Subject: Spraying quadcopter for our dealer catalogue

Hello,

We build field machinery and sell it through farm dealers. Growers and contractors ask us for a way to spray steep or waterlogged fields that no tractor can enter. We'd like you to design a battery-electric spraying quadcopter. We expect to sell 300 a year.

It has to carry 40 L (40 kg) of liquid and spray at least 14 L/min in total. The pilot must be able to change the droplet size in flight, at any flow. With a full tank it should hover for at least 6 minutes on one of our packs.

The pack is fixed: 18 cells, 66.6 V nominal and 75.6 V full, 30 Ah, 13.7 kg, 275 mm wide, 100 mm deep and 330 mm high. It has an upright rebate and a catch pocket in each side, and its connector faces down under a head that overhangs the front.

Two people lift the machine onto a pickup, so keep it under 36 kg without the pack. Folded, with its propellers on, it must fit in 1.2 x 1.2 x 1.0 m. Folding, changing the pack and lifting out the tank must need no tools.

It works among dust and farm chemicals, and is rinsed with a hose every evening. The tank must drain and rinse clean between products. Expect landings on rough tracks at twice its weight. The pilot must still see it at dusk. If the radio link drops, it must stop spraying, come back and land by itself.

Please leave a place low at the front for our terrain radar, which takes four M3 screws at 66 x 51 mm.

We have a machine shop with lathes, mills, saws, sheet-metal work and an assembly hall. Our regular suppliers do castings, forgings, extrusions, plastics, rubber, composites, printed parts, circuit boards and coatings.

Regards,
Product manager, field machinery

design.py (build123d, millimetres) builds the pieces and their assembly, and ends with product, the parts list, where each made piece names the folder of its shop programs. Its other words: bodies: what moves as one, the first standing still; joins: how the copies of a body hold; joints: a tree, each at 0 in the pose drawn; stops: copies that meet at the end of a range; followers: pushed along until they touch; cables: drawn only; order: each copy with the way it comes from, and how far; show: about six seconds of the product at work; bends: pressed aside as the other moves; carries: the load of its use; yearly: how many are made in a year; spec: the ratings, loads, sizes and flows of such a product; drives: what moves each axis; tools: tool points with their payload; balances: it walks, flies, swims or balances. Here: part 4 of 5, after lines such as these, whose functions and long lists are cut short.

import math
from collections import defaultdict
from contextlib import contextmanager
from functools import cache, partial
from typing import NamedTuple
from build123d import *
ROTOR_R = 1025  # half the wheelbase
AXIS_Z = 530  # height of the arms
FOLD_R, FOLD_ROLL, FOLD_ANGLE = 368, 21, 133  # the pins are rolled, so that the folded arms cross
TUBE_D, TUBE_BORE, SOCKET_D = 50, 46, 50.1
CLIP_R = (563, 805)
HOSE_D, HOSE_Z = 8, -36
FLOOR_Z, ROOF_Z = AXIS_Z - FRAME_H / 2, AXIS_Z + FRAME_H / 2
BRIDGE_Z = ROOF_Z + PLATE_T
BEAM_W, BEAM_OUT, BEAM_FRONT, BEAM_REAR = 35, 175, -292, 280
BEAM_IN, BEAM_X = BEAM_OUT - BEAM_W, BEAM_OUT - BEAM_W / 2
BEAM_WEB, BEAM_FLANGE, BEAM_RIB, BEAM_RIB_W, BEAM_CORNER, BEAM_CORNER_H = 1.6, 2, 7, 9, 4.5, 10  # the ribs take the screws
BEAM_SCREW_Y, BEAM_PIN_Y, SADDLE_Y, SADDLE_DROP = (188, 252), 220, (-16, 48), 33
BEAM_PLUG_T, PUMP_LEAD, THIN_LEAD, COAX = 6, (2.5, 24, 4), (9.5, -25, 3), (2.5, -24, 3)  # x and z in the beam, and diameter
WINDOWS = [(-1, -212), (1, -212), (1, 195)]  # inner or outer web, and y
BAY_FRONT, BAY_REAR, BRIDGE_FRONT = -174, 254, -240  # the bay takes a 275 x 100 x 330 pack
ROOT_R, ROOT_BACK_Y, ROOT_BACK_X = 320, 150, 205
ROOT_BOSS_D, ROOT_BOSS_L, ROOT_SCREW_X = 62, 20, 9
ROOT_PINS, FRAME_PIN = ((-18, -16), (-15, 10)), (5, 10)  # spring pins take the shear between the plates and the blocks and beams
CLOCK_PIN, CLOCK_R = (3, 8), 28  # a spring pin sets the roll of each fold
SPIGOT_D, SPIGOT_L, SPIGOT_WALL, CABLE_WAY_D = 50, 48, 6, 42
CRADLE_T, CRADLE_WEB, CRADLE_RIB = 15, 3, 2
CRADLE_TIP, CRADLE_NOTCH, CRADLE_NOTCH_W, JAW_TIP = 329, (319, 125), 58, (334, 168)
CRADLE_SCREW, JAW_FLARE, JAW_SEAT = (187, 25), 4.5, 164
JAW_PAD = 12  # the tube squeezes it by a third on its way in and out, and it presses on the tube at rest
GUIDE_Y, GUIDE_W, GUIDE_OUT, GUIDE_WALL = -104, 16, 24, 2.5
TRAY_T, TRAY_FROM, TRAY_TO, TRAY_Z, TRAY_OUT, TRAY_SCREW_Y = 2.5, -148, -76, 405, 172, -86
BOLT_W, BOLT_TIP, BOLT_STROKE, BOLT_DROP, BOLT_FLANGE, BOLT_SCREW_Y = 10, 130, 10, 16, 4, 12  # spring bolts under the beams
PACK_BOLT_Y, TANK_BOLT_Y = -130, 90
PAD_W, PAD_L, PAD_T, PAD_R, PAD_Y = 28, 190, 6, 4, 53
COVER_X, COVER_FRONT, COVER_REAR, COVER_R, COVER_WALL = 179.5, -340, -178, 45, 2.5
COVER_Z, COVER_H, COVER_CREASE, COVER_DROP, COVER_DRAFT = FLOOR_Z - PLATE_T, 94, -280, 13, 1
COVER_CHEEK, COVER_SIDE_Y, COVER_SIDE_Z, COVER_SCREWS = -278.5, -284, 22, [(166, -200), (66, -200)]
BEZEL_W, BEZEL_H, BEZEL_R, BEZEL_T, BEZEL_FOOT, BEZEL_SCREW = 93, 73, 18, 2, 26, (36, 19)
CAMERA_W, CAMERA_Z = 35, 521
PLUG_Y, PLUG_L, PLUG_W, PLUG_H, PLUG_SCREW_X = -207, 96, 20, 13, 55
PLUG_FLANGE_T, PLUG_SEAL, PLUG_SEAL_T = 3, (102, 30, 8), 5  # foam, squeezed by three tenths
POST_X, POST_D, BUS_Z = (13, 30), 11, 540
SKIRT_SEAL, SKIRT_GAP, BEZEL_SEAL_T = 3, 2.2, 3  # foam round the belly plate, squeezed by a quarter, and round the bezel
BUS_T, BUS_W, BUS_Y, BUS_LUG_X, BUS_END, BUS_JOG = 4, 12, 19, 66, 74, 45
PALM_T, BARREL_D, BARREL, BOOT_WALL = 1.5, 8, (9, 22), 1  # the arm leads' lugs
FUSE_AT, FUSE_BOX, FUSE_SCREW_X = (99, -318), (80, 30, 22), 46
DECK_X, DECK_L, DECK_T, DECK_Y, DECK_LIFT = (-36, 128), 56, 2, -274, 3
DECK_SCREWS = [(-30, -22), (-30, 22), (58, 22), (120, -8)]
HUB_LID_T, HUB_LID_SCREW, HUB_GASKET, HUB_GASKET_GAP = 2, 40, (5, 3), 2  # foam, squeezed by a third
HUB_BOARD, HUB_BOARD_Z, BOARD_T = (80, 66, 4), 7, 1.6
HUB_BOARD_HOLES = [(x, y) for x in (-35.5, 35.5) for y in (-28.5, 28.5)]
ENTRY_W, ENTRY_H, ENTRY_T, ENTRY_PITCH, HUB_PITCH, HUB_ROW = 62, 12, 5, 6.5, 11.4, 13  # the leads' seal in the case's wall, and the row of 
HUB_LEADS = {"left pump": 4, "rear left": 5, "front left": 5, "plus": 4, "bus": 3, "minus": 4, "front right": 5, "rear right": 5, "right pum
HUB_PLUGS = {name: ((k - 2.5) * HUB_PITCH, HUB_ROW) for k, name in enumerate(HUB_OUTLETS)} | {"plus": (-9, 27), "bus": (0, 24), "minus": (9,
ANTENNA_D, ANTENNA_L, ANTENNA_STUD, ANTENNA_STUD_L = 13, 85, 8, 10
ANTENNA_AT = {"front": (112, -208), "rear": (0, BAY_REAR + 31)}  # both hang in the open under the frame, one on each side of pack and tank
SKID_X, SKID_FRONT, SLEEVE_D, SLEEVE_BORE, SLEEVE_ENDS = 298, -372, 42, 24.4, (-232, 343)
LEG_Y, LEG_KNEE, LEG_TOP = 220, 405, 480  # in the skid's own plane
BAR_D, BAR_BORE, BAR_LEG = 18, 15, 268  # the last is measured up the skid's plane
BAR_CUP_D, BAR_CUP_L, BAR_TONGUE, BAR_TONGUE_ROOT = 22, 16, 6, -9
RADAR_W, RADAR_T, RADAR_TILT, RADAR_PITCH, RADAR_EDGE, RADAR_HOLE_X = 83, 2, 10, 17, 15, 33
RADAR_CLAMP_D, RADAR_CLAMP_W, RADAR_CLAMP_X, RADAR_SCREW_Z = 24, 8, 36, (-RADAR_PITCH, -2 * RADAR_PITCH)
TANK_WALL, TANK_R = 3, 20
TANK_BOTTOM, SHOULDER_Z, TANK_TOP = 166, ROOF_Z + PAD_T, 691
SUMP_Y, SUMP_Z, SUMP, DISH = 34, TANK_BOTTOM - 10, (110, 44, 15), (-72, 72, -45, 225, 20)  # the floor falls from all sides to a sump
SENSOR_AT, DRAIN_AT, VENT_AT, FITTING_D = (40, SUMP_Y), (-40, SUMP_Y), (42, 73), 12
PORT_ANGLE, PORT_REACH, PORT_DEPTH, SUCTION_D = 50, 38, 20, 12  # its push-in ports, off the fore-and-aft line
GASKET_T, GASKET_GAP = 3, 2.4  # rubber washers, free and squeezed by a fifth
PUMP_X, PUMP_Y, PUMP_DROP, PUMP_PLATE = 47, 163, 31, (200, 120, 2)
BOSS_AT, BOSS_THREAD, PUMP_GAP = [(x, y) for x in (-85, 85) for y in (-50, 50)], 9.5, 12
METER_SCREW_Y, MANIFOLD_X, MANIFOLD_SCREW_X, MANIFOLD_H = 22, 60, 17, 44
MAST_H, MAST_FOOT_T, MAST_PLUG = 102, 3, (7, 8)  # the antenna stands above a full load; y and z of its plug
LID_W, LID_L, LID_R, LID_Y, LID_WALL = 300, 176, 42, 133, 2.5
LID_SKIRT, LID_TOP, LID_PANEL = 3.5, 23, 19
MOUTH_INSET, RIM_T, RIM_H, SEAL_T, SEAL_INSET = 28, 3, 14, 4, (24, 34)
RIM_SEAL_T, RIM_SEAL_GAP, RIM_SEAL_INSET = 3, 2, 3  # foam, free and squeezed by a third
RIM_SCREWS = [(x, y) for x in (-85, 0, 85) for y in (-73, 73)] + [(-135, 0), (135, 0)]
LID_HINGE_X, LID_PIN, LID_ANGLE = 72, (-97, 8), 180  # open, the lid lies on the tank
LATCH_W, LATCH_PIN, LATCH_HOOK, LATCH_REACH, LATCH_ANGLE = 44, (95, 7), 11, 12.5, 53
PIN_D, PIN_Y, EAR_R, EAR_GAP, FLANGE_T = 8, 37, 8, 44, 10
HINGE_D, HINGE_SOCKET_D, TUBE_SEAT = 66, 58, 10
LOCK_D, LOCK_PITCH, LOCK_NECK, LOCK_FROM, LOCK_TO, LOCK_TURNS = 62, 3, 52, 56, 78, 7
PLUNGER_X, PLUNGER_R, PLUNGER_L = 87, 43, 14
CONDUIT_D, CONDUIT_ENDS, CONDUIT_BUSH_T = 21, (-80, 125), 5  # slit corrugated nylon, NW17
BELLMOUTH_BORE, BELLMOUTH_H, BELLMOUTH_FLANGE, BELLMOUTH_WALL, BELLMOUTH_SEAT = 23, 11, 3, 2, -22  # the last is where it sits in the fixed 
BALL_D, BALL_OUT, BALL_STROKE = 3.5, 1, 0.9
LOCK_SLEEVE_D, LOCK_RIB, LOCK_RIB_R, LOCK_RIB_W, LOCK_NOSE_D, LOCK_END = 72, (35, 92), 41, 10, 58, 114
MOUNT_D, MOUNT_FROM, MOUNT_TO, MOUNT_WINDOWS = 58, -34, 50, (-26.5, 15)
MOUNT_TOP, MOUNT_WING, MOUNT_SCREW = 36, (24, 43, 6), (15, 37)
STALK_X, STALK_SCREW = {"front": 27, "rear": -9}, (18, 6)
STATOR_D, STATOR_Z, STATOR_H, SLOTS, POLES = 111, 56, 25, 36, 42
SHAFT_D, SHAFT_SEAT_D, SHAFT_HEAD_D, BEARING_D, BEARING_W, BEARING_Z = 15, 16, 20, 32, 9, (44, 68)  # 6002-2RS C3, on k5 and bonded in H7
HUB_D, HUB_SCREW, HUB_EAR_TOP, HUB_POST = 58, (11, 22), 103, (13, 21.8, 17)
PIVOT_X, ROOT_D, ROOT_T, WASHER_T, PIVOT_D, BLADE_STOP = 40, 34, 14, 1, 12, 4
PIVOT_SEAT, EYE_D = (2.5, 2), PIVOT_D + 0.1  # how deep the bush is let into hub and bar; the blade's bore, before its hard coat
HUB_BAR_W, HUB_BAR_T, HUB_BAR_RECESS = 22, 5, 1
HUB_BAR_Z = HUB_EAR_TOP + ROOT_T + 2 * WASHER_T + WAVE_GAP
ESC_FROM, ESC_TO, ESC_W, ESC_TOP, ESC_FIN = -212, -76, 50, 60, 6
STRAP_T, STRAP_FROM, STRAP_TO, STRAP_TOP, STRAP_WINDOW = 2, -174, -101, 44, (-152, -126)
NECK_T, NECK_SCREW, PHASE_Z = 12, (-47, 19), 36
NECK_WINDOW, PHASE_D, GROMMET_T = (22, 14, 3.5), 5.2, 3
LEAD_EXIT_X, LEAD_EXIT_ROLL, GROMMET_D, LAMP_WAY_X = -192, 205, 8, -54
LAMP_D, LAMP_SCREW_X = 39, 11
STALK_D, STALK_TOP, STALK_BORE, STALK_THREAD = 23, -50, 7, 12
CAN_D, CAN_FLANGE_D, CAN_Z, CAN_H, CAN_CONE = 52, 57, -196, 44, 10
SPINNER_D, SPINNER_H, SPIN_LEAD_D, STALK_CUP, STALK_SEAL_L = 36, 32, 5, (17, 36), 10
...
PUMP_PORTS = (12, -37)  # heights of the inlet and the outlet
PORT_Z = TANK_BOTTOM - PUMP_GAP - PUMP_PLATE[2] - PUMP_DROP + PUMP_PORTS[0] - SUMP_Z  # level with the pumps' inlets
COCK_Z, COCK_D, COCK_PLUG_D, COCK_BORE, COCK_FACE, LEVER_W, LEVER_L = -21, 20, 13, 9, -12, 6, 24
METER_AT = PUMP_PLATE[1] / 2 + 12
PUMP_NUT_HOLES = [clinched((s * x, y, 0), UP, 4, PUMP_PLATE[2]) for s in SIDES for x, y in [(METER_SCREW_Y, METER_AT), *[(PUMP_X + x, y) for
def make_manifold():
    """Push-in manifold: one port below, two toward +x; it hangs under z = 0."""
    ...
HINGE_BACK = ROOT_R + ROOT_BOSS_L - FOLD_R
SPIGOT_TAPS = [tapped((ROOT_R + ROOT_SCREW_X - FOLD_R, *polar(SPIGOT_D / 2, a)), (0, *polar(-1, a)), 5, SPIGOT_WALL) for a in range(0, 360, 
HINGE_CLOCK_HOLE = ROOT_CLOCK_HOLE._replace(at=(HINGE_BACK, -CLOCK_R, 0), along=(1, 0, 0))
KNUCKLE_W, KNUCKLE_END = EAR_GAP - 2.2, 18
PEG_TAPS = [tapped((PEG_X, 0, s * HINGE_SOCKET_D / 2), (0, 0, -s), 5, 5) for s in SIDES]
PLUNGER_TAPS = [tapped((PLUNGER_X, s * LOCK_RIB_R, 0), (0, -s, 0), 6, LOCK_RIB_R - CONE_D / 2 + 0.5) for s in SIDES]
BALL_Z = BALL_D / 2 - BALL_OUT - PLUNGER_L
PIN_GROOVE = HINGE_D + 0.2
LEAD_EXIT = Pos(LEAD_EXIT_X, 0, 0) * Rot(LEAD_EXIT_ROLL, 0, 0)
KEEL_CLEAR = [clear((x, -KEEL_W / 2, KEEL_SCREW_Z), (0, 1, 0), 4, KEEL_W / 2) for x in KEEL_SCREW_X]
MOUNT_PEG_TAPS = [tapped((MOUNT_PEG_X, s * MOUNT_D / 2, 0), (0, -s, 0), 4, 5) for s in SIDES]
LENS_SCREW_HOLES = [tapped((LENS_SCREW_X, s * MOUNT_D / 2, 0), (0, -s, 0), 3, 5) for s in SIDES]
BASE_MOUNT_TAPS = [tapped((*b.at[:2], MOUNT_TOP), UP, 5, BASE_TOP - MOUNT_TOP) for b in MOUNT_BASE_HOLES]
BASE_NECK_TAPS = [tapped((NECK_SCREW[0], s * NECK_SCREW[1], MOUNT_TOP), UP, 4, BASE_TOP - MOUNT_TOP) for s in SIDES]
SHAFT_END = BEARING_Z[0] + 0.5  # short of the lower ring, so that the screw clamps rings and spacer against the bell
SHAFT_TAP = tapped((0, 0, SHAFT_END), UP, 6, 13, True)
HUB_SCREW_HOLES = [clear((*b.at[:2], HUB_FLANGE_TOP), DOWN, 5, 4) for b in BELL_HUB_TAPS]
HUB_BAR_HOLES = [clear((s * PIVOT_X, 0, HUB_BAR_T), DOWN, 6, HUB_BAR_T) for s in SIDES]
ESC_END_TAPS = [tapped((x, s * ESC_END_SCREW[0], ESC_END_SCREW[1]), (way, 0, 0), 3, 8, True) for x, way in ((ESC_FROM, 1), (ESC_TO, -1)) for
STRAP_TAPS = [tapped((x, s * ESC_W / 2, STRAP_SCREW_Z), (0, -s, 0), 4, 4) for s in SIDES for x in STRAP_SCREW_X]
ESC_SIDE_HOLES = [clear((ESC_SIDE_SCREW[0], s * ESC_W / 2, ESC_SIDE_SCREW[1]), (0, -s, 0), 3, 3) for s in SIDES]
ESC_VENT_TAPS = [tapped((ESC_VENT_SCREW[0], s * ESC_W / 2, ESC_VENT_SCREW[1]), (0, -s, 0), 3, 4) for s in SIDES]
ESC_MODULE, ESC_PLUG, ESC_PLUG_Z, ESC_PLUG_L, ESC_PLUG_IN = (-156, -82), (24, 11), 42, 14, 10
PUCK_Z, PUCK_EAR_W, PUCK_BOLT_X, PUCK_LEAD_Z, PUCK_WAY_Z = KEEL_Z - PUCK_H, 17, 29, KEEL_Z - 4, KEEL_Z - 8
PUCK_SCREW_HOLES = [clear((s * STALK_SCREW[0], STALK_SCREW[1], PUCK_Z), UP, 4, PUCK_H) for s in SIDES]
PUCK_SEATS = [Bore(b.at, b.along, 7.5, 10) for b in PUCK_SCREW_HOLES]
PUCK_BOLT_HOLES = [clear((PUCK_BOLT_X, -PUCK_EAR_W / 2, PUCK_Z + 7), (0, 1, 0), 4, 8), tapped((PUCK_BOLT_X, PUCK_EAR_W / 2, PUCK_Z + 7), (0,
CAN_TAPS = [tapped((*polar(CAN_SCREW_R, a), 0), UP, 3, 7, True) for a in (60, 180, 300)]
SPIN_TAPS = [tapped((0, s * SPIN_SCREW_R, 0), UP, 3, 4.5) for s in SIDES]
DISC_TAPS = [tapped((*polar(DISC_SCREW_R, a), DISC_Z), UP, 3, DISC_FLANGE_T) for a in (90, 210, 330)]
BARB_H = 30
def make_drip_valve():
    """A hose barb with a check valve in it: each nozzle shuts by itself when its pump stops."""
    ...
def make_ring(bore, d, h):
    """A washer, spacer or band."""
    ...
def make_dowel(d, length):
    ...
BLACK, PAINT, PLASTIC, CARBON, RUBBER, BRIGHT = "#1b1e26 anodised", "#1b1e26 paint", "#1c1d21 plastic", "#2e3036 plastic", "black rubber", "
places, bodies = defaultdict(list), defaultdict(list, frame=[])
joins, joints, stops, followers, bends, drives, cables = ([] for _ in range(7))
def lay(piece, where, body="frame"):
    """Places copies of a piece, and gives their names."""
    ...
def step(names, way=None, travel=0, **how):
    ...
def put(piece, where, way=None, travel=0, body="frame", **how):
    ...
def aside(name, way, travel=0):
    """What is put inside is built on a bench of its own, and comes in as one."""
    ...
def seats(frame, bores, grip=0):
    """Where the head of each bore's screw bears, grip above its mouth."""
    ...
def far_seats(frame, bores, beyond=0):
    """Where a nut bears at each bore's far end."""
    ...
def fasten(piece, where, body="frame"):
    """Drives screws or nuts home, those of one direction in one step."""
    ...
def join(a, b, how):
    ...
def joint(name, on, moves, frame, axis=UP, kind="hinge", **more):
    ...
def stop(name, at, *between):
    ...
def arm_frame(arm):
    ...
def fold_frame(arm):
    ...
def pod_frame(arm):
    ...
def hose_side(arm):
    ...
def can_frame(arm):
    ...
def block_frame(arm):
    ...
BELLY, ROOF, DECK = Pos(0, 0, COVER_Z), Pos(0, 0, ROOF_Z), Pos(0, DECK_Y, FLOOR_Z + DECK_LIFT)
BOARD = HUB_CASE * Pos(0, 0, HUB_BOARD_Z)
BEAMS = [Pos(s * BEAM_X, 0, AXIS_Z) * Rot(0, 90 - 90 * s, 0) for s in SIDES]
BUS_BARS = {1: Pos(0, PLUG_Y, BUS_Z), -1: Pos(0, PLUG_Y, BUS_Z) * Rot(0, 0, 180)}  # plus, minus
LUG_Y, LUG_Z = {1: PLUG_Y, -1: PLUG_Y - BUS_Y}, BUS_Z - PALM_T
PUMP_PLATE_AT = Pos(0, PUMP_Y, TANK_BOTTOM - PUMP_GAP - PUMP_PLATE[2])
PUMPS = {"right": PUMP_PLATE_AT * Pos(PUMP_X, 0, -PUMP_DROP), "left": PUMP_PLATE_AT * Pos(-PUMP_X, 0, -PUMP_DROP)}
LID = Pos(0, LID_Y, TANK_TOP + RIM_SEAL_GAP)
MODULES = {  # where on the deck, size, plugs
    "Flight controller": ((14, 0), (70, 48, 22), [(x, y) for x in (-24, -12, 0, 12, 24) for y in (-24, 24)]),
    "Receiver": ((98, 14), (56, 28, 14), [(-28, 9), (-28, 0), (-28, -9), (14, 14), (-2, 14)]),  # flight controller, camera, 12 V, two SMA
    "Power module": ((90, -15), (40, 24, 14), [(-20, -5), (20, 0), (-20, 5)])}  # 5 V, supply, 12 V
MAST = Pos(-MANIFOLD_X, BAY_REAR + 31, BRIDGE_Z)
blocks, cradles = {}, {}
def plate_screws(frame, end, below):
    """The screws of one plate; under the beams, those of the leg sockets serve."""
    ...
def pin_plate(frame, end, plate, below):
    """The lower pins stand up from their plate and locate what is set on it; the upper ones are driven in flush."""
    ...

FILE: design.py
def build_bolts(what, y, z, screw):
    """A spring bolt under each beam."""
    for s, side in zip(SIDES, ("right", "left")):
        place, name = Pos(s * BEAM_X, y, z) * Rot(0, 0, 90 - 90 * s), f"{side} {what} bolt"
        case, bolt = step(lay("Bolt case", place) + lay("Spring bolt", place, name), (s, 0, 0), 50)
        fasten(screw, seats(place, BOLT_HOLES))
        joint(name, "frame", name, place * Pos(0, 0, -BOLT_DROP), (1, 0, 0), "slide", range=[0, BOLT_STROKE], holds_by=[case, bolt])
        for at in (0, BOLT_STROKE):
            stop(name, at, bolt, case)


def feed_lug(pole):
    """Under the screw of the inner post."""
    return Pos(pole * POST_X[0], PLUG_Y, BUS_Z) * Rot(0, 0, 90) * Rot(180, 0, 0)


def build_frame():
    for end, plate in zip((-1, 1), step(lay("Belly plate", BELLY) + lay("Rear plate", BELLY))):
        pin_plate(BELLY, end, plate, True)
    beams = []
    for s, side, place in zip(SIDES, ("Right", "Left"), BEAMS):
        with aside(f"{side.lower()} beam", UP, 80):
            beams.append(beam := put(f"{side} side beam", place))
            join(put("Clinch nut M3", far_seats(place, BEAM_COVER_HOLES), (-s, 0, 0), 3), beam, "press")
            for web, y in WINDOWS:
                join(put("Edge trim", place * Pos(web * (BEAM_W - BEAM_WEB) / 2, y, 0), (s * web, 0, 0), 6), beam, "press")  # its lips hold it
            join(put("Beam plug", Pos(s * BEAM_X, BEAM_REAR - BEAM_PLUG_T * (s < 0), AXIS_Z) * Rot(0, 0, 90 - 90 * s) * Rot(90, 0, 0), (0, 1, 0), 10), beam, "press")
    put("Cross member", [Pos(0, BAY_FRONT, AXIS_Z) * Rot(0, 0, 180), Pos(0, BAY_REAR, AXIS_Z)], UP, 80)
    for arm in ARMS:
        blocks[arm] = put(f"{arm.split()[1].title()} corner block", block_frame(arm), UP, 80)
    for end in SIDES:
        plate_screws(BELLY, end, True)
    for s, side in zip(SIDES, ("Right", "Left")):
        put(f"{side} battery guide", Pos(s * BEAM_IN, GUIDE_Y, AXIS_Z), (-s, 0, 0), 30)
    fasten("Button screw M3x8", [seat for beam in BEAMS for seat in seats(beam, BEAM_GUIDE_HOLES, GUIDE_WALL)])
    with aside("power bridge", [(0, -18, 0), (0, 0, 80)]):
        bridge = put("Top plate", ROOF)
        socket = Pos(0, PLUG_Y, BRIDGE_Z)
        step(lay("Battery socket", socket) + lay("Socket contact", [socket, socket * Rot(0, 0, 180)]), UP, 40)
        fasten("Button screw M4x12", seats(ROOF, PLUG_HOLES, PLUG_FLANGE_T))
        fasten("Lock nut M4", far_seats(ROOF, PLUG_HOLES))
        for name, pole, y in (("Plus bus bar", 1, 0), ("Bus bar", -1, BUS_Y)):
            with aside(name.lower(), DOWN, 20):
                bar = put(name, BUS_BARS[pole])
                join(put("Clinch nut M5", far_seats(BUS_BARS[pole], bus_holes(y)[1]), UP, 5), bar, "press")
        put("Feed lug", [feed_lug(pole) for pole in SIDES], DOWN, 20)
        under = [bar * Pos(x, 0, -PALM_T * (x == POST_X[0])) * Rot(180, 0, 0) for bar in BUS_BARS.values() for x in POST_X]
        fasten("Cap screw M5x12", under)  # the silicone that coats their heads is left out
    for end, plate in ((-1, bridge), (1, put("Rear plate", ROOF, UP, 20))):
        pin_plate(ROOF, end, plate, False)
        plate_screws(ROOF, end, False)
    put("Battery tray", Location(), DOWN, 20)
    fasten("Button screw M5x10", seats(Location(), [b for b in TRAY_HOLES if b.at[1] == TRAY_SCREW_Y]))
    build_bolts("pack", PACK_BOLT_Y, FLOOR_Z - TRAY_T, "Button screw M5x12")
    for arm, (_, _, _, end, _) in ARMS.items():
        out, up = (1 if "right" in arm else -1), (1 if end == "front" else -1)
        place = Plane((0, -up * (ROOT_BACK_Y - CRADLE_T / 2), AXIS_Z), x_dir=(out, 0, 0), z_dir=(0, -out * up, 0)).location
        cradle = put("Cradle", place, (out, 0, 0), 100)
        pad = put("Jaw pad", place * Pos(JAW_TIP[0] - JAW_PAD / 2, JAW_SEAT, 0), aimed(place, (0, -1, 0)), 10)
        join(pad, cradle, "glue")
        cradles[arm] = cradle, pad
        fasten("Cap screw M5x20", [place * Pos(x, y, -out * CRADLE_T / 2) * Rot(90 + 90 * out, 0, 0) for x, y in CRADLE_BOLTS])
    for s, beam in zip(SIDES, beams):
        join(put("Tank pad", Pos(s * BEAM_X, PAD_Y, ROOF_Z), UP, 10), beam, "glue")
    manifolds = [Pos(s * MANIFOLD_X, BAY_REAR + 31, COVER_Z) * Rot(0, 0, 90 - 90 * s) for s in SIDES]
    for place in manifolds:
        put("Manifold", place, DOWN, 20)
        fasten("Button screw M3x6", [place * Pos(s * MANIFOLD_SCREW_X, 0, -3) * Rot(180, 0, 0) for s in SIDES])
    saddles = [Pos(s * BEAM_X, y, FLOOR_Z) for s in SIDES for y in SADDLE_Y]
    put("Hose saddle", saddles, DOWN, 10)
    fasten("Button screw M4x8", [saddle * Pos(0, 0, -2) * Rot(180, 0, 0) for saddle in saddles])


def build_landing_gear():
    for s in SIDES:
        sockets = [Rot(0, 0, 90 - 90 * s) * Pos(0, e * LEG_Y, 0) * FOOT_PLACE for e in SIDES]
        put("Leg socket", sockets, DOWN, 20)
        fasten("Cap screw M5x16", [seat for socket in sockets for seat in seats(socket, FOOT_SCREW_HOLES)])
        with aside(f"skid {'right' if s > 0 else 'left'}", aimed(skid_place(s), DOWN), 60):
            skid = put("Skid", skid_place(s))
            join(put("Skid ring", skid_place(s) * Pos(0, 299, 0) * Rot(90, 0, 0), along=skid), skid, "press")
            join(put("Front sleeve", skid_place(s), along=skid), skid, "press")
            join(put("Rear sleeve", skid_place(s), along=skid), skid, "press")
        fasten("Cap screw M5x40", [seat for socket in sockets for seat in seats(socket, FOOT_BOLT_HOLES[:1])])
        fasten("Lock nut M5", [seat for socket in sockets for seat in seats(socket, FOOT_BOLT_HOLES[1:])])
    halves = [leg_clamp_place(s) * Rot(turn, 0, 0) for turn in (0, 180) for s in SIDES]
    behind = sorted(halves, key=lambda half: aimed(half, (0, 1, 0)).Y)
    for half in behind[:2]:
        put("Leg clamp", half, aimed(half, (0, -1, 0)), 20)
    with aside("crossbar", aimed(BAR_PLACE, (0, -1, 0)), 40):
        bar = put("Crossbar", BAR_PLACE)
        radar = Pos(BAR_PLACE.position) * Rot(-RADAR_TILT, 0, 0)
        for s in SIDES:
            join(put("Radar clamp", radar * Pos(s * RADAR_CLAMP_X, 0, 0), (s, 0, 0), 200), bar, "clamp")
        put("Radar plate", radar * Pos(0, RADAR_FACE, 0) * Rot(90, 0, 0), aimed(radar, (0, -1, 0)), 10)
        fasten("Button screw M3x22", [seat for s in SIDES for seat in seats(radar * Pos(s * RADAR_CLAMP_X, 0, 0), RADAR_CLAMP_HOLES, RADAR_T)])
        for s in SIDES:
            put("Crossbar end", BAR_PLACE * Pos(s * BAR_PIVOT.X, 0, 0) * Rot(0, 90 - 90 * s, 0), (s, 0, 0), 30)
        fasten("Button screw M4x30", seats(BAR_PLACE, CROSSBAR_HOLES, (BAR_CUP_D - BAR_D) / 2))
        fasten("Lock nut M4", [BAR_PLACE * Pos(s * BAR_SCREW, BAR_CUP_D / 2, 0) * Rot(-90, 0, 0) for s in SIDES])
    for half in behind[2:]:
        put("Leg clamp", half, aimed(half, (0, -1, 0)), 20)
    fasten("Button screw M4x20", [seat for half in behind[2:] for seat in seats(half, LEG_CLAMP_HOLES)])
    fasten("Lock nut M4", [seat for half in behind[:2] for seat in seats(half, LEG_CLAMP_HOLES)])


def build_fold(arm):
    fold, pod, body = fold_frame(arm), pod_frame(arm), f"{arm} arm"
    out = aimed(fold, (1, 0, 0))
    join(put("Clocking pin", fold * Pos(*HINGE_CLOCK_HOLE.at) * Pos(-CLOCK_PIN[1] / 2, 0, 0) * Rot(0, 90, 0), out, 10), blocks[arm], "press")
    with aside(f"{arm} root", out, 70):
        root = put("Hinge root", fold)
        join(put("Conduit bush", fold * Plane.YZ.offset(HINGE_BACK - SPIGOT_L + 2).location, -out, 12), root, "press")
        join(put("Bellmouth", fold * Plane.YZ.offset(BELLMOUTH_SEAT).location, out, 75), root, "glue")
    fasten("Button screw M5x12", seats(fold, SPIGOT_TAPS, (ROOT_BOSS_D - SPIGOT_D) / 2))
    pin = fold * Pos(0, PIN_Y, 0) * Rot(180 * (aimed(fold, UP).Z < 0), 0, 0)
    with aside(f"{arm} tube", out, 70):
        socket = put("Hinge socket", fold, body=body)
        for turn in (0, 180):
            bush = pin * Rot(turn, 0, 0) * Pos(0, 0, KNUCKLE_W / 2)
            join(put("Hinge bush", bush, aimed(bush, UP), 15, body), socket, "press")
        join(put("Bellmouth", fold * Pos(TUBE_SEAT, 0, 0) * Rot(0, -90, 0), out, 95, body), socket, "glue")
        tube = put("Arm tube", pod, out, 85, body)
        join(tube, socket, "glue")
        fasten("Tube peg", seats(fold, PEG_TAPS, -0.2), body)
    put("Hinge pin", pin * Pos(0, 0, HINGE_D / 2), aimed(pin, UP), 75)
    put("Pin clip", pin * Pos(0, 0, HINGE_D / 2 - PIN_GROOVE - 0.75), -out, 10)
    sleeve = put("Lock sleeve", fold, out, 700, f"{arm} sleeve")
    plungers = []
    for side, seat in zip("ab", seats(fold, PLUNGER_TAPS, PLUNGER_R - LOCK_RIB_R)):
        name = f"{arm} ball {side}"
        plungers.append((name, seat, *step(lay("Plunger", seat, f"{arm} sleeve") + lay("Plunger ball", seat, name), aimed(seat, UP), PLUNGER_L + 2)))
    for r in CLIP_R:
        join(put("Hose clip", arm_frame(arm) * Pos(r, 0, 0), out, ROTOR_R + MOUNT_TO + 10 - r, body), tube, "clamp")
    unlocked = 360 * LOCK_TURNS
    cradle, pad = cradles[arm.replace("front", "rear") if "front" in arm else arm.replace("rear", "front")]
    first = {f"{arm} lock": unlocked, f"{arm} rotor": STOW[arm]}
    if "rear" in arm:  # it folds over the front arm
        other = arm.replace("rear", "front")
        first |= {f"{other} lock": unlocked, f"{other} rotor": STOW[other], f"{other} fold": FOLD_ANGLE}
    joint(f"{arm} fold", "frame", body, fold * Pos(0, PIN_Y, 0), range=[0, FOLD_ANGLE], after=first, holds_by=[sleeve, root])  # open; folded, the cradle's lip holds it
    bends.append([pad, tube])
    joint(f"{arm} lock", body, f"{arm} sleeve", fold, (1, 0, 0), "screw", pitch=LOCK_PITCH, range=[0, unlocked], comes_out=True, holds_by=[plungers[0][-1], socket])
    for name, seat, plunger, ball in plungers:
        joint(name, f"{arm} sleeve", name, seat * Pos(0, 0, BALL_Z), UP, "slide", range=[0, BALL_STROKE])
        followers.append({"joint": name, "between": [ball, socket], "toward": -1})
        for at in (0, BALL_STROKE):
            stop(name, at, ball, plunger)
    stop(f"{arm} fold", 0, socket, root)
    stop(f"{arm} fold", FOLD_ANGLE, tube, cradle)
    stop(f"{arm} lock", 0, sleeve, root)
    return tube


def hub_frame(arm):
    return pod_frame(arm) * Rot(0, 0, 90 + ARMS[arm][4])

def build_pod(arm, tube):
    pod, hub, body, rotor = pod_frame(arm), hub_frame(arm), f"{arm} arm", f"{arm} rotor"
    out = aimed(pod, (1, 0, 0))
    with aside(f"{arm} pod", out, 280):
        base = put("Motor base", pod, body=body)
        inners = []
        for z, way in zip(BEARING_Z, (DOWN, UP)):
            if inners:  # it backs the upper ring while the shaft is pressed in
                put("Bearing spacer", pod * Pos(0, 0, BEARING_Z[0] + BEARING_W), UP, 30, rotor)
            outer, inner = step(lay("Bearing outer ring", pod * Pos(0, 0, z), body) + lay("Bearing inner ring", pod * Pos(0, 0, z), rotor), way, 20)
            join(outer, base, "glue")
            inners.append(inner)
        stator = put("Stator", pod * Pos(0, 0, STATOR_Z), UP, 30, body)
        join(stator, base, "glue")
        with aside(f"{arm} bell", UP, 50):
            bell = put("Bell", hub, body=rotor)
            magnets = put("Magnet ring", hub * Pos(0, 0, STATOR_Z - 1), DOWN, 35, rotor)
            shaft = put("Rotor shaft", hub, UP, 55, rotor)
        join(magnets, bell, "glue")
        join([bell, *inners], shaft, "press")
        put("Shaft washer", hub * Pos(0, 0, BEARING_Z[0] - 1.6), DOWN, 12, rotor)
        fasten("Button screw M6x12", seats(hub, [SHAFT_TAP], SHAFT_END - BEARING_Z[0] + 1.6), rotor)  # it carries no torque
        mount = put("Motor mount", pod, DOWN, 20, body)
        fasten("Cap screw M5x12", seats(pod, BASE_MOUNT_TAPS, MOUNT_WING[2]), body)
        with aside(f"{arm} controller", -out, 40):
            case = put("Controller case", pod, body=body)
            controller = put("Speed controller", pod, out, 100, body)
            join(controller, case, "glue")
            fasten("Button screw M3x8", seats(pod, ESC_SIDE_HOLES), body)
            fasten("Vent screw", seats(pod, ESC_VENT_TAPS), body)
            neck = put("Controller neck", pod, out, 10, body)
            join(put("Phase grommet", pod * Pos(0, 0, PHASE_Z) * Plane.YZ.offset(ESC_TO + NECK_T - GROMMET_T).location, out, 30, body), neck, "press")
            fasten("Cap screw M3x12", seats(pod, ESC_END_TAPS[2:], NECK_T - 4), body)
            put("Controller strap", pod, DOWN, 30, body)
            fasten("Button screw M4x6", seats(pod, STRAP_TAPS, STRAP_T), body)
        fasten("Cap screw M4x12", seats(pod, BASE_NECK_TAPS, 6), body)
    join(mount, tube, "clamp")
    # The leads are fed into the tube's slot lugs first, so the plug stays outside; the notch in the case's floor passes them as the pod slides on.
    join(put("Power plug", pod, -out, 70, body), controller, "press")  # its contacts grip it
    put("Controller cap", pod * Plane.YZ.offset(ESC_FROM - STRAP_T).location, UP, 45, body)
    fasten("Button screw M3x8", seats(pod, ESC_END_TAPS[:2], STRAP_T), body)
    join(put("Lead grommet", pod * LEAD_EXIT * Pos(0, 0, TUBE_D / 2), aimed(pod * LEAD_EXIT, UP), 8, body), tube, "press")  # its lips hold it
    fasten("Button screw M4x6", seats(pod, MOUNT_PEG_TAPS), body)
    fasten("Cap screw M4x20", seats(pod, KEEL_CLEAR), body)
    lens = pod * Pos(MOUNT_TO, 0, 0) * Rot(0, 90, 0)
    with aside(f"{arm} lamp", out, 20):
        put("Lens", lens, body=body)
        put("Lamp board", lens * Pos(0, 0, -BOARD_T), -out, 20, body)
        fasten("Lamp screw", [lens * Pos(s * LAMP_SCREW_X, 0, -BOARD_T) * Rot(180, 0, 0) for s in SIDES], body)
    fasten("Button screw M3x8", seats(pod, LENS_SCREW_HOLES), body)  # their tips peg the lens
    joint(rotor, body, rotor, pod * Pos(0, 0, STATOR_Z), (0, 0, ARMS[arm][2]))
    drives.append({"joint": rotor, "by": [stator, magnets], "rated": 15, "peak": 22, "speed": 18000})


def build_atomizer(arm):
    pod, can, body, disc = pod_frame(arm), can_frame(arm), f"{arm} arm", f"{arm} disc"
    stalk_at = pod * Pos(STALK_X[ARMS[arm][3]], 0, 0)
    clamp = put("Stalk clamp", stalk_at, DOWN, 20, body)
    fasten("Cap screw M4x20", seats(stalk_at, PUCK_SCREW_HOLES, -PUCK_SEATS[0].depth), body)
    with aside(f"{arm} atomizer", DOWN, 20):
        shroud = put("Shroud", can, body=body)
        join(put("Shaft seal", can, UP, 5, body), shroud, "press")
        put("Feed seal", can * Pos(FEED_R, 0, -0.4), UP, 5, body)
        motor, rotor = step(lay("Atomizer motor", can, body) + lay("Atomizer rotor", can, disc), UP, 30)
        fasten("Button screw M3x6", seats(can, SPIN_TAPS, SHROUD_T), body)
        put("Atomizer can", can, UP, 35, body)
        fasten("Button screw M3x8", seats(can, CAN_TAPS, SHROUD_T), body)
        with aside(f"{arm} spinner", DOWN, 20):
            put("Disc hub", can, body=disc)
            put("Disc", can, DOWN, 6, disc)
            fasten("Button screw M3x5", seats(can, DISC_TAPS, DISC_T), disc)
        fasten("Lock nut M4", [can * Pos(0, 0, DISC_HUB[1]) * Rot(180, 0, 0)], disc)
        put("Drip valve", can * Pos(FEED_R, 0, FEED_SEAT), UP, 15, body)
        stalk = put("Stalk", stalk_at, UP, 15, body)
        join(put("Stalk seal", stalk_at * Pos(0, 0, STALK_TOP - 11), UP, 25, body), stalk, "press")
    join(stalk, clamp, "clamp")
    fasten("Button screw M4x16", seats(stalk_at, PUCK_BOLT_HOLES[:1]), body)
    put("Inline plug", pod * INLINE_AT, DOWN, 20, body)
    joint(disc, body, disc, can)
    drives.append({"joint": disc, "by": [motor, rotor], "rated": 0.22, "peak": 0.4, "speed": 72000})  # 4 L/min take 0.21 N m at full speed; the peak is given up to 6500 rpm


def build_propeller(arm):
    frame, rotor = hub_frame(arm), f"{arm} rotor"
    hub = put("Hub", frame, UP, 20, rotor)
    fasten("Hub screw", seats(frame, HUB_SCREW_HOLES), rotor)
    pivots = [frame * Pos(s * PIVOT_X, 0, HUB_EAR_TOP) for s in SIDES]
    put("Blade bush", [pivot * Pos(0, 0, -PIVOT_SEAT[0]) for pivot in pivots], UP, 20, rotor)
    washers = put("Blade washer", pivots, UP, 20, rotor)
    for s, side, pivot, washer in zip(SIDES, "ab", pivots, washers):
        name, hand = f"{arm} blade {side}", "Anticlockwise" if ARMS[arm][2] > 0 else "Clockwise"
        blade, insert = (lay(f"{hand} {piece}", pivot * Pos(0, 0, WASHER_T + ROOT_T / 2) * Rot(0, 0, 90), name)[0] for piece in ("blade", "root insert"))
        join(blade, insert, "overmould")
        ends = [-BLADE_STOP, 180 + BLADE_STOP]  # 90 is spread
        joint(name, rotor, name, pivot, (0, 0, -s), range=ends, holds_by=[washer, blade])
        for at in ends:
            stop(name, at, blade, hub)
    for side in "ab"[::-ARMS[arm][2]]:  # the blade whose trailing edge lies under the other goes on first
        blade, insert = bodies[f"{arm} blade {side}"]
        with aside(f"{arm} moulding {side}", UP, 50):
            step([insert])
            step([blade], UP, 50)
    put("Blade washer", [pivot * Pos(0, 0, WASHER_T + ROOT_T) for pivot in pivots], UP, 10, rotor)
    put("Wave washer", [pivot * Pos(0, 0, 2 * WASHER_T + ROOT_T) for pivot in pivots], UP, 10, rotor)
    put("Hub bar", frame * Pos(0, 0, HUB_BAR_Z), UP, 10, rotor)
    fasten("Cap screw M6x30", seats(frame * Pos(0, 0, HUB_BAR_Z), HUB_BAR_HOLES, -HUB_BAR_RECESS), rotor)


def build_nose():
    for pole in SIDES:  # lugs and boots come in from the front, and their screws through the belly plate, with the frame shut
        ends = [Pos(s * BUS_LUG_X, LUG_Y[pole], LUG_Z) * Rot(0, 0, 90 - 90 * s) for s in SIDES]
        lugs = [put("Cable lug", [end * Rot(turn, 0, 0) for end in ends], [(0, 0, -12), (0, -150, 0)]) for turn in (0, 180)]
        put("Cap screw M5x10", [end * Pos(0, 0, -PALM_T) * Rot(180, 0, 0) for end in ends], DOWN, 60)
        for end, lug in zip(ends, lugs[0]):
            join(put("Lug boot", end, [aimed(end, (34, 0, 0)), (0, -150, 0)]), lug, "press")
    join(put("Access plug", [BELLY * Pos(*b.at) for b in ACCESS_HOLES], DOWN, 10), "Belly plate-1", "press")  # their lips hold them
    for (x, y), way in zip(ANTENNA_AT.values(), (-150, 40)):
        put("Radio antenna", BELLY * Pos(x, y, 0), DOWN, 15)
        put("Antenna nut", Pos(x, y, FLOOR_Z), [(0, 0, 12), (0, way, 0)])
    put("Fuse box", Pos(*FUSE_AT, FLOOR_Z), UP, 80)
    fasten("Button screw M3x5", seats(BELLY, FUSE_TAPS, 2))
    case = put("Hub case", HUB_CASE, UP, 80)
    put("Hub board", BOARD, UP, 80)
    fasten("Cap screw M3x12", [BOARD * Pos(x, y, BOARD_T) for x, y in HUB_BOARD_HOLES])
    join(put("Entry seal", HUB_CASE * Pos(0, ENTRY_Y + ENTRY_T, ENTRY_Z) * Rot(90, 0, 0), UP, 50), case, "glue")
    lid = HUB_CASE * Pos(0, 0, HUB_LID_Z)
    with aside("hub lid", UP, 50):
        hub_lid = put("Hub lid", lid)
        join(put("Hub gasket", lid * Pos(0, 0, -HUB_GASKET[1]), DOWN, 10), hub_lid, "glue")
    fasten("Case screw", seats(lid, HUB_LID_HOLES))
    put("Deck spacer", [Pos(x, DECK_Y + y, FLOOR_Z) for x, y in DECK_SCREWS], UP, 80)
    deck = put("Deck", DECK, UP, 80)
    fasten("Button screw M3x8", [DECK * Pos(x, y, DECK_T) for x, y in DECK_SCREWS])
    for name, (at, _, _) in MODULES.items():
        join(put(name, DECK * Pos(*at, DECK_T), UP, 80), deck, "glue")  # damping tape
    put("Satellite antenna", MAST, UP, 20)
    fasten("Button screw M3x6", seats(MAST, MAST_HOLES))
    with aside("camera", (0, -1, 0), 40):
        bezel = put("Bezel", Pos(0, BEZEL_Y, FLOOR_Z))
        join(put("Camera", Pos(0, BEZEL_Y, CAMERA_Z), (0, 1, 0), 30), bezel, "glue")  # foam tape
        join(put("Bezel seal", Pos(0, BEZEL_Y + BEZEL_T + BEZEL_SEAL_T, FLOOR_Z) * Rot(90, 0, 0), (0, 1, 0), 30), bezel, "glue")
    fasten("Button screw M3x5", seats(BELLY, BEZEL_TAPS, BEZEL_T))
    put("Socket seal", Pos(0, PLUG_Y, BRIDGE_Z + PLUG_FLANGE_T), UP, 30)
    join(put("Cover seal", Pos(0, 0, BRIDGE_Z), UP, 10), "Top plate-1", "glue")
    join(put("Skirt seal", BELLY, DOWN, 10), "Belly plate-1", "glue")
    put("Cover", BELLY, UP, 110)
    fasten("Button screw M3x6", seats(ROOF, COVER_TAPS, COVER_WALL))
    wall = [COVER_X - (AXIS_Z + k * COVER_SIDE_Z - COVER_Z) * math.tan(math.radians(COVER_DRAFT)) for k in SIDES]
    fasten("Button screw M3x8", [Pos(s * (x + 0.05), COVER_SIDE_Y, AXIS_Z + k * COVER_SIDE_Z) * Rot(0, 90 * s, 0) for s in SIDES for k, x in zip(SIDES, wall)])


TANK_PLUG_X, METER_PLUG_X, TANK_PLUG_Y = 112, 130, 300  # of the pumps' leads and the flow meter's


def tank_plug(x):
    """With these plugs, the two feed hoses and its two bolts pulled, the tank lifts out."""
    return Pos(x, TANK_PLUG_Y, 350) * Rot(0, 90, 0)


def build_tank():
    floor = Pos(0, 0, TANK_BOTTOM)
    with aside("tank", UP, 520):
        tank = put("Tank", Location())
        join(put("Tank boss", [floor * Pos(x, PUMP_Y + y, 0) for x, y in BOSS_AT], DOWN, 10), tank, "weld")
        outlet, drain, sensor = (Pos(x, y, SUMP_Z) for x, y in ((0, SUMP_Y), DRAIN_AT, SENSOR_AT))
        join(put("Outlet", outlet, DOWN, 10), tank, "weld")
        join(put("Drain socket", drain, DOWN, 10), tank, "weld")
        put("Strainer head", outlet, DOWN, 15)
        put("Strainer cap", outlet, DOWN, 90)
        cock, lever = step(lay("Drain cock", drain) + lay("Drain lever", drain, "drain"), DOWN, 40)
        by_the_mouth = [(0, 0, 60), (-SENSOR_AT[0], LID_Y - SENSOR_AT[1], 0), (0, 0, 520)]
        put("Fitting gasket", sensor * Pos(0, 0, TANK_WALL), by_the_mouth)
        put("Level sensor", sensor, by_the_mouth)
        put("Fitting nut", sensor * Pos(0, 0, -6), DOWN, 40)
        with aside("pumps", DOWN, 20):
            plate = put("Pump plate", PUMP_PLATE_AT)
            join(put("Clinch nut M4", far_seats(PUMP_PLATE_AT, PUMP_NUT_HOLES), UP, 5), plate, "press")
            for side, place in PUMPS.items():
                name = f"{side} pump"
                drives.append({"joint": name, "by": step(lay("Pump", place) + lay("Pump rotor", place, name), DOWN, 20), "rated": 0.35, "peak": 0.7, "speed": 18000})
                joint(name, "frame", name, place, (0, 1, 0))
            put("Flow meter", PUMP_PLATE_AT * Pos(0, METER_AT, 0), DOWN, 20)
            fasten("Button screw M4x8", seats(PUMP_PLATE_AT, PUMP_NUT_HOLES, 3))
        fasten("Button screw M5x10", [PUMP_PLATE_AT * Pos(x, y, 0) * Rot(180, 0, 0) for x, y in BOSS_AT])
        join(put("Rivet nut", [LID * Pos(x, y, -RIM_SEAL_GAP) for x, y in RIM_SCREWS], UP, 20), tank, "crimp")
        put("Rim seal", LID * Pos(0, 0, -RIM_SEAL_GAP), UP, 10)
        rim = put("Rim", LID, UP, 10)
        fasten("Button screw M4x16", [LID * Pos(x, y, RIM_T) for x, y in RIM_SCREWS])
        put("Fitting gasket", LID * Pos(*VENT_AT, RIM_T), UP, 10)
        put("Vent", LID * Pos(*VENT_AT, RIM_T + GASKET_GAP), UP, 25)
        put("Fitting nut", LID * Pos(*VENT_AT, -RIM_SEAL_GAP - TANK_WALL) * Rot(180, 0, 0), [(0, 0, -15), (-VENT_AT[0], -VENT_AT[1], 0), (0, 0, 60)])
        join(put("Fill sieve", Pos(0, LID_Y, TANK_TOP), UP, 50), tank, "rests")
        with aside("lid", UP, 30):
            lid = put("Lid", LID, body="lid")
            join(put("Lid seal", LID * Pos(0, 0, LID_PANEL - LID_WALL - SEAL_T), DOWN, 20, "lid"), lid, "press")
        for s in SIDES:
            join(put("Lid pin", LID * Pos(s * LID_HINGE_X - 22.5, *LID_PIN) * Rot(0, 90, 0), (s, 0, 0), 50), rim, "press")
        latch = put("Latch", LID * Pos(0, *LATCH_PIN), (0, 1, 0), 20, "latch")
        springs = put("Latch spring", [LID * Pos(s * LATCH_W / 2, *LATCH_PIN) * Rot(0, 90 * s, 0) for s in SIDES], (0, 1, 0), 20)
        join(put("Latch pin", LID * Pos(-25, *LATCH_PIN) * Rot(0, 90, 0), (1, 0, 0), 55), rim, "press")
    join(["Tank pad-1", "Tank pad-2"], tank, "rests")
    build_bolts("tank", TANK_BOLT_Y, FLOOR_Z, "Button screw M5x10")
    put("Inline plug", [tank_plug(x) for x in (TANK_PLUG_X, -TANK_PLUG_X, METER_PLUG_X)], (0, 1, 0), 20)
    joint("lid", "frame", "lid", LID * Pos(0, *LID_PIN), (1, 0, 0), range=[0, LID_ANGLE], after={"latch": LATCH_ANGLE}, holds_by=[latch, lid])
    joint("latch", "frame", "latch", LID * Pos(0, *LATCH_PIN), (-1, 0, 0), range=[0, LATCH_ANGLE], holds_by=[springs[0], latch])
    joint("drain", "frame", "drain", drain * Pos(0, 0, COCK_Z), (-1, 0, 0), range=[0, 90], holds_by=[cock, lever])
    for at in (0, 90):
        stop("drain", at, lever, cock)
    stop("lid", LID_ANGLE, lid, tank)
    stop("latch", LATCH_ANGLE, latch, rim)


INLINE_AT = Pos(-140, 8, -58) * Rot(0, 8, 0)
build_frame()
build_landing_gear()
for arm in ARMS:
    build_pod(arm, build_fold(arm))
    build_atomizer(arm)
build_nose()
build_tank()
for arm in ARMS:
    build_propeller(arm)

# ---------------------------------------------------------------- Cables and hoses
# Supply rails
#   66.6 V (75.6 V full), 188 A in hover, 420 A peak: the 18S 30 Ah pack, which is out and has its own protection board and fuse -> battery socket -> bus bars. Pulling the pack isolates everything.
#   66.6 V, 31 A at most (on an empty pack of 56 V): bus bars -> 4 mm2 -> fuse box (40 A) -> 4 mm2 -> hub board, in its sealed case, with a fuse in clips for each outlet (6.3 x 32 ceramic, 125 V DC, breaking 10 kA).
#   5 V and 12 V, 3 A: fuse box (3 A) -> power module. 5 V -> flight controller, which feeds the satellite antenna and the sensors; 12 V -> receiver, which feeds the camera.
#   12 V, 0.2 A: each speed controller -> its lamp board.
# Loads
#   Rotor motors (79 A in hover, 138 A peak): three 6 mm2 phase leads from their speed controller (105 A peak), whose power plug has two 10 mm2 leads from the bus bars and a signal lead from the flight controller.
#     They have no fuse of their own, since a blown one would drop the aircraft; across each fold all leads lie in a conduit, between two bellmouths.
#   Atomizer motors (276 W at 80 %: 5.2 A, 6.2 A on an empty pack, limited to 6.5 A; fuse 10 A) and pumps (2.5 A; fuse 4 A): drivers built in; one lead each (2 x 0.75 mm2 and a pair for CAN at 125 kbit/s)
#     from the hub board, which ends the bus in 60 ohm and joins it to the flight controller's isolated port.
#   The pack's voltage, current, charge and temperature: its data pins in the socket -> one lead to the flight controller. The power module measures the voltage too.
#   Level sensor: a three-core lead to the flow meter. Flow meter and satellite antenna: a four-core lead each to the flight controller.
#   Camera: one lead (12 V and video) to the receiver, which has a data lead to the flight controller and a coax to each of its two antennas, and uses the better one.
#   Liquid: fill sieve -> sump -> strainer -> pumps (1.8 bar at 8 L/min each) -> flow meter -> manifolds -> a drip valve on each atomizer -> discs. The drain cock empties the sump.
# Fail-safe, in the flight controller (there are no brakes, encoders or stop button)
#   Link lost: pumps and discs stop, and the rotors keep flying. It hovers for 10 s, then returns to its take-off point by satellite and lands.
#   Pack low: the same return. Satellites lost as well, or pack empty: it holds its attitude and sinks at 1 m/s until it has landed.
#   The rotors stop only once it has landed, or on the pilot's guarded stop command, held for 2 s.
#   Fence: set round the field and the take-off point. It stops and hovers there, and won't take off without one.


def on(body, frame, *points):
    return [(body, turned_by(frame, p)) for p in points]


def fixed(*points):
    return on("frame", Location(), *points)


def lead(d, finish, corners, sweep=5):
    """A cable along corners, each rounded as widely as its neighbours allow, up to sweep diameters."""
    points = [p for _, p in corners]
    ways = [(b - a).normalized() for a, b in zip(points, points[1:])]
    lengths = [(b - a).length for a, b in zip(points, points[1:])]
    bends = [0, *[math.tan(math.radians(a.get_angle(b)) / 2) for a, b in zip(ways, ways[1:])], 0]
    radii = [length / max(a + b, 1e-6) for length, a, b in zip(lengths, bends, bends[1:])]
    through = [(corners[0][0], points[0], ways[0])]
    for k, (body, point) in enumerate(corners[1:-1], 1):
        reach = bends[k] * min(radii[k - 1], radii[k], sweep * d)
        through += [(body, point - ways[k - 1] * reach, ways[k - 1]), (body, point + ways[k] * reach, ways[k])]
    through.append((corners[-1][0], points[-1], ways[-1]))
    kept = [a for a, b in zip(through, through[1:]) if (a[1] - b[1]).length > 1.5] + through[-1:]
    cables.append({"d": d, "finish": finish, "through": [[body, [round(v, 2) for v in p], [round(v, 4) for v in way]] for body, p, way in kept]})


def module_plug(name, k, out=0):
    """The face of a module's k-th plug, or a point that far out from it."""
    (x, y), (_, l, h), plugs = MODULES[name]
    px, py = plugs[k]
    way = Vector(0, py, 0) if abs(py) == l / 2 else Vector(px, 0, 0)
    return tuple(turned_by(DECK, (x + px, y + py, DECK_T + h / 2)) + way.normalized() * (3.5 + out))


def from_hub(name):
    """From its place on the hub board out through the seal."""
    (x, y), entry = HUB_PLUGS[name], ENTRY_HOLES[name].at[0]
    return on("frame", HUB_CASE, (x, y, HUB_BOARD_Z + BOARD_T), (x, y, ENTRY_Z), (entry, ENTRY_Y - 1, ENTRY_Z), (entry, ENTRY_Y + ENTRY_T + 3, ENTRY_Z))


def to_side(name, s, lane):
    """A hub lead, on as far as the side beam's window: behind the case to the left, or over the modules to the right."""
    way = from_hub(name)
    _, y, z = way[-1][1]
    if s < 0:
        return way[:-1] + fixed((-30 + 3 * lane, y, z), (-30 + 3 * lane, -239, z - 6 * lane), (-100, -239, z - 6 * lane))
    return way[:-1] + fixed((-32, y, z), (0, y + 24, 556 - 5 * lane), (100, -243, 556 - 5 * lane))


POWER_D, SIGNAL_D, LUG_END = 6.4, 3.5, BUS_LUG_X + BARREL[1]
COIL_FROM, COIL_R, COIL_PITCH, COIL_TURNS = -490, 19, 70, 3  # the leads lie coiled in the tube, and pay out 86 mm when it folds


def wire_arm(arm):
    s, front, body = (1 if "right" in arm else -1), ARMS[arm][3] == "front", f"{arm} arm"
    pod, stalk_x = pod_frame(arm), STALK_X[ARMS[arm][3]]

    def over_fold(y, z, beyond=0):
        """From behind the conduit's bush, which anchors it, through both bellmouths."""
        fold, (start, end) = arm_frame(arm) * Pos(FOLD_R, 0, 0), CONDUIT_ENDS
        return on("frame", fold, (start - 2 * beyond, y, z), (BELLMOUTH_SEAT, y, z)) + on(body, fold, (TUBE_SEAT, y, z), (end + beyond, y, z))

    def to_arm(lane, z, phase, beam_x, beam_y, beam_z):
        """From the nose through the side beam, the corner block and the fold; lane is its place in the conduit."""
        if front:
            way = fixed((s * 132, -191, AXIS_Z + z))
        else:
            way = fixed((s * beam_x, beam_y, AXIS_Z + beam_z), (s * beam_x, -120, AXIS_Z + beam_z), (s * 158, 40, AXIS_Z + z), (s * 158, 158, AXIS_Z + z))
        coil = [(COIL_FROM + n * COIL_PITCH / 4, *polar(COIL_R, phase + 90 * n)) for n in range(4 * COIL_TURNS + 1)]
        return way + over_fold(*lane, 9) + on(body, pod, *coil)

    lead(CONDUIT_D, PLASTIC, over_fold(0, 0))
    for pole, finish, z, beam_x in ((1, "red rubber", 7, 160), (-1, RUBBER, -1, 168)):
        y, lug_z = LUG_Y[pole], LUG_Z + BARREL_Z * (-1 if front else 1)
        start = fixed((s * LUG_END, y, lug_z), (s * (LUG_END + 14), y, lug_z))
        rise = on(body, pod, (-228, pole * 6.5, -6), (-184, pole * 6.5, ESC_PLUG_Z), (ESC_MODULE[0] - ESC_PLUG_L, pole * 6.5, ESC_PLUG_Z))
        lead(POWER_D, finish, start + to_arm((pole * 3.3, 1), z, 90 - 90 * pole, beam_x, y, lug_z - AXIS_Z) + rise)
    plug = 2 * (0, 1, 3, 4)[("front left", "rear left", "rear right", "front right").index(arm)] + 1
    x, high = module_plug("Flight controller", plug)[0], 534 - 4 * front
    start = fixed(module_plug("Flight controller", plug), module_plug("Flight controller", plug, 12), (x + s * 6, -238, high), (s * 100, -238, high))
    lead(SIGNAL_D, "grey rubber", start + to_arm((0, 5.8), -8, 90, 153, -234, -18) + on(body, pod, (-228, 0, -6), (-184, 0, ESC_PLUG_Z), (ESC_MODULE[0] - ESC_PLUG_L, 0, ESC_PLUG_Z)))
    out = on(body, pod * LEAD_EXIT, (-40, 0, 14), (0, 0, 6), (0, 0, 46))
    start = to_side(arm, s, 1 + front) + fixed((s * 120, -224 + 4 * front, 517))
    lead(SPIN_LEAD_D, RUBBER, start + to_arm((0, -4), -13, 270, 147, -222, -13) + out + on(body, pod * INLINE_AT, (-34, 0, 0), (-20, 0, 0)), 3)
    down = on(body, pod, (-80, 6, -66), (stalk_x - 48, -4, PUCK_LEAD_Z - 1), (stalk_x - 30, -4, PUCK_LEAD_Z), (stalk_x, 0, PUCK_LEAD_Z), (stalk_x, 0, CAN_Z + SPINNER_H))
    lead(SPIN_LEAD_D, RUBBER, on(body, pod * INLINE_AT, (18, 0, 0), (30, 0, 0)) + down, 3)
    for y, finish in ((-5.4, "red rubber"), (0, "yellow rubber"), (5.4, RUBBER)):
        lead(PHASE_D, finish, on(body, pod, (ESC_MODULE[1], y, PHASE_Z), (-44, y, PHASE_Z), (-44, y, STATOR_Z - 4)))
    for y, finish in ((-1, "red rubber"), (1, RUBBER)):
        lead(1.5, finish, on(body, pod, (ESC_MODULE[1], y, 32), (LAMP_WAY_X - 5, y, 32), (LAMP_WAY_X + 22, y, 0), (MOUNT_TO - BOARD_T, y, 0)))

    manifold = Pos(s * MANIFOLD_X, BAY_REAR + 31, COVER_Z)
    y, z = manifold.position.Y, COVER_Z - (15 if front else 29)
    hose = fixed((s * (MANIFOLD_X + 3), y, z), (s * (MANIFOLD_X + 11), y, z))
    if front:
        hose += fixed((s * 203, y, z), (s * 203, 190, 466), (s * BEAM_X, 120, FLOOR_Z - SADDLE_DROP), (s * BEAM_X, -110, FLOOR_Z - SADDLE_DROP), (s * 205, -190, 464))
        hose += on("frame", arm_frame(arm), (340, 0, -72)) + on(body, arm_frame(arm), (440, 0, -56))
    else:
        hose += fixed((s * 97, y, z), (s * 100, y, 388), (s * 156, y, 388), (s * 172, y, z), (s * 225, 262, 462))  # the sag pays out when the arm folds
        hose += on("frame", arm_frame(arm), (395, 0, -84)) + on(body, arm_frame(arm), (465, 0, -92))
    hose += on(body, arm_frame(arm), (CLIP_R[0] - (22 if front else 34), 0, HOSE_Z), (CLIP_R[1] + 30, 0, HOSE_Z))
    side = hose_side(arm)
    hose += on(body, pod, (stalk_x - 95, side * 24, -28), (stalk_x - 12, side * 40, -52), (stalk_x, side * FEED_R, -112), (stalk_x, side * FEED_R, CAN_Z + FEED_SEAT + BARB_H))
    lead(HOSE_D, "clear", hose, 15)


def along_beam(s, start, way):
    """Along the side beam, and out through the plug in its rear end."""
    x, z = s * (BEAM_X + way[0]), AXIS_Z + way[1]
    return start + fixed((x, -240, start[-1][1].Z), (x, -205, z), (x, TANK_PLUG_Y, z))

def wire_payload(side, s):
    pump, meter = PUMPS[side], PUMP_PLATE_AT * Pos(s * 8, METER_AT, -68)
    port = [(*polar(r, 90 - s * PORT_ANGLE), PORT_Z) for r in (PORT_REACH - PORT_DEPTH, PUMP_X / math.sin(math.radians(PORT_ANGLE)))]
    lead(SUCTION_D, "clear", on("frame", Pos(0, SUMP_Y, SUMP_Z), *port) + on("frame", pump, (0, PORT_DEPTH - 72, PUMP_PORTS[0])), 3)
    lead(10, "clear", on("frame", pump, (0, -30, PUMP_PORTS[1]), (0, -2, PUMP_PORTS[1])) + on("frame", meter, (0, -36, 0), (0, -8, 0)))
    lead(10, "clear", on("frame", meter, (0, 8, 0), (0, 18, 0), (0, 62, 0)) + fixed((s * MANIFOLD_X, BAY_REAR + 31, 300), (s * MANIFOLD_X, BAY_REAR + 31, COVER_Z - MANIFOLD_H + 12)))

    def to_tank(finish, start, way, plug_x, end):
        plug = tank_plug(s * plug_x)
        lead(way[2], finish, along_beam(s, start, way) + on("frame", plug, (-60, 0, 0), (-20, 0, 0)))
        lead(way[2], finish, on("frame", plug, (18, 0, 0), (50, 0, 0)) + fixed((s * (plug_x - 6), 262, 200)) + end)

    start = to_side(f"{side} pump", s, 0) + fixed((s * 126, -240, 531 + 7 * s))
    to_tank(RUBBER, start, PUMP_LEAD, TANK_PLUG_X, on("frame", pump, (0, 82, 14), (0, 52, 14)))
    plug = 0 if s < 0 else 8
    x, y, z = module_plug("Flight controller", plug, 10)
    start = fixed(module_plug("Flight controller", plug), (x, y, z), (x + s * 6, y, 540), (x + s * 10, -237, 540), (s * 112, -237, 538))
    if s > 0:
        to_tank("grey rubber", start, THIN_LEAD, METER_PLUG_X, on("frame", meter, (40, 20, 30), (8, 0, 30)))
        lead(THIN_LEAD[2], "grey rubber", fixed((*SENSOR_AT, SUMP_Z - 16), (*SENSOR_AT, 126), (100, 50, 126)) + on("frame", meter, (92, 0, 42), (8, 0, 42)))
    else:
        y, z = MAST_PLUG
        lead(THIN_LEAD[2], "grey rubber", along_beam(s, start, THIN_LEAD) + on("frame", MAST, (-90, y + 22, -28), (-40, y + 22, z), (0, y + 22, z), (0, y, z)))


def wire_nose():
    (box_x, box_y), (long, wide, _) = FUSE_AT, FUSE_BOX
    fc, radio, power = (partial(module_plug, name) for name in MODULES)
    for pole, name, finish in ((1, "plus", "red rubber"), (-1, "minus", RUBBER)):
        x, y, z = turned_by(feed_lug(pole), (FEED_BARREL[0], 0, FEED_BARREL[1]))
        low = FLOOR_Z + 11 + 2.5 * pole
        lead(HUB_LEADS[name], finish, fixed((x, y, z), (x, y, low), (x + 26, -184, low), (134, -184, low), (134, box_y + wide / 2, low)))
        way, y, level = from_hub(name), box_y + 4 * pole, FLOOR_Z + 13
        lead(HUB_LEADS[name], finish, way + fixed((-22, way[-1][1].Y, 529), (10, -298 + 4 * pole, 531), (40, y, 532), (44, y, level), (box_x - long / 2, y, level)))
    x, y, z = power(1, 10)
    lead(3, "red rubber", fixed(power(1), (x, y, z), (x, box_y + wide / 2, z)))
    x, y, z = power(0, 8)
    lead(2.5, "grey rubber", fixed(power(0), (x, y, z), (x, y - 8, z + 20), (fc(6)[0], fc(6, 9)[1], z + 20), fc(6, 9), fc(6)))
    lead(2.5, "grey rubber", fixed(power(2), power(2, 8), radio(2, 8), radio(2)))
    x, y, z = radio(0, 8)
    lead(2.5, "grey rubber", fixed(radio(0), (x, y, z), (x, y, 527), (fc(5)[0], fc(5, 9)[1], 527), fc(5, 9), fc(5)))
    way = from_hub("bus")
    lead(HUB_LEADS["bus"], "grey rubber", way + fixed((-22, way[-1][1].Y, 527), (fc(2)[0], fc(2, 10)[1], 530), fc(2, 10), fc(2)))
    x, y, z = radio(1, 11)
    lead(2.5, "grey rubber", fixed((0, BEZEL_Y + 28, CAMERA_Z + 13), (0, BEZEL_Y + 42, CAMERA_Z + 13), (x, y, CAMERA_Z + 13), (x, y, z), radio(1)))
    front, rear = (BELLY * Pos(*at, ANTENNA_STUD_L) for at in ANTENNA_AT.values())
    lead(COAX[2], RUBBER, fixed(radio(3), radio(3, 12)) + on("frame", front, (0, 0, 14), (0, 0, 0)))
    lead(COAX[2], RUBBER, along_beam(1, fixed(radio(4), radio(4, 12), (130, -236, 520)), COAX) + on("frame", rear, (120, 0, 12), (0, 0, 12), (0, 0, 0)))
    x, y, z = fc(4, 8)
    lead(2.5, "grey rubber", fixed((0, PLUG_Y, BRIDGE_Z - DATA_DROP), (0, PLUG_Y, 550), (x, DECK_Y + 20, 550), (x + 4, y, 530), (x, y, z), fc(4)))


for arm in ARMS:
    wire_arm(arm)
for side, s in zip(PUMPS, SIDES):
    wire_payload(side, s)
wire_nose()


def copies(piece, shape):
    return [place * shape for place in places[piece]]


if __name__ == "__main__":
    assembly = Compound(children=[
        *copies("Belly plate", make_belly_plate()),  # Belly plate
        *copies("Rear plate", make_rear_plate()),  # Rear plate
        *copies("Frame pin", make_dowel(*FRAME_PIN)),  # Frame pin
        *copies("Right side beam", make_right_side_beam()),  # Right side beam
        *copies("Left side beam", make_left_side_beam()),  # Left side beam
        *copies("Beam plug", make_beam_plug()),  # Beam plug
        *copies("Edge trim", make_edge_trim()),  # Edge trim
        *copies("Cross member", make_cross_member()),  # Cross member
        *copies("Right corner block", make_right_corner_block()),  # Right corner block
        *copies("Left corner block", make_left_corner_block()),  # Left corner block
        *copies("Fuse box", make_fuse_box()),  # Fuse box
        *copies("Right battery guide", make_right_battery_guide()),  # Right battery guide
        *copies("Left battery guide", make_left_battery_guide()),  # Left battery guide
        *copies("Top plate", make_top_plate()),  # Top plate
        *copies("Battery socket", make_battery_socket()),  # Battery socket
        *copies("Socket contact", make_socket_contact()),  # Socket contact
        *copies("Bus bar", make_bus_bar()),  # Bus bar
        *copies("Plus bus bar", make_plus_bus_bar()),  # Plus bus bar
        *copies("Lug boot", make_lug_boot()),  # Lug boot
        *copies("Access plug", make_access_plug()),  # Access plug
        *copies("Cable lug", make_cable_lug()),  # Cable lug
        *copies("Feed lug", make_feed_lug()),  # Feed lug
        *copies("Battery tray", make_battery_tray()),  # Battery tray
        *copies("Bolt case", make_bolt_case()),  # Bolt case
        *copies("Spring bolt", make_spring_bolt()),  # Spring bolt
        *copies("Cradle", make_cradle()),  # Cradle
        *copies("Jaw pad", make_jaw_pad()),  # Jaw pad
        *copies("Tank pad", make_tank_pad()),  # Tank pad
        *copies("Manifold", make_manifold()),  # Manifold
        *copies("Drip valve", make_drip_valve()),  # Drip valve
        *copies("Hose saddle", make_hose_saddle()),  # Hose saddle
        *copies("Leg socket", make_leg_socket()),  # Leg socket
        *copies("Skid", make_skid()),  # Skid
        *copies("Skid ring", make_ring(SLEEVE_BORE, 30, 14)),  # Skid ring
        *copies("Front sleeve", make_front_sleeve()),  # Front sleeve
        *copies("Rear sleeve", make_rear_sleeve()),  # Rear sleeve
        *copies("Leg clamp", make_leg_clamp()),  # Leg clamp
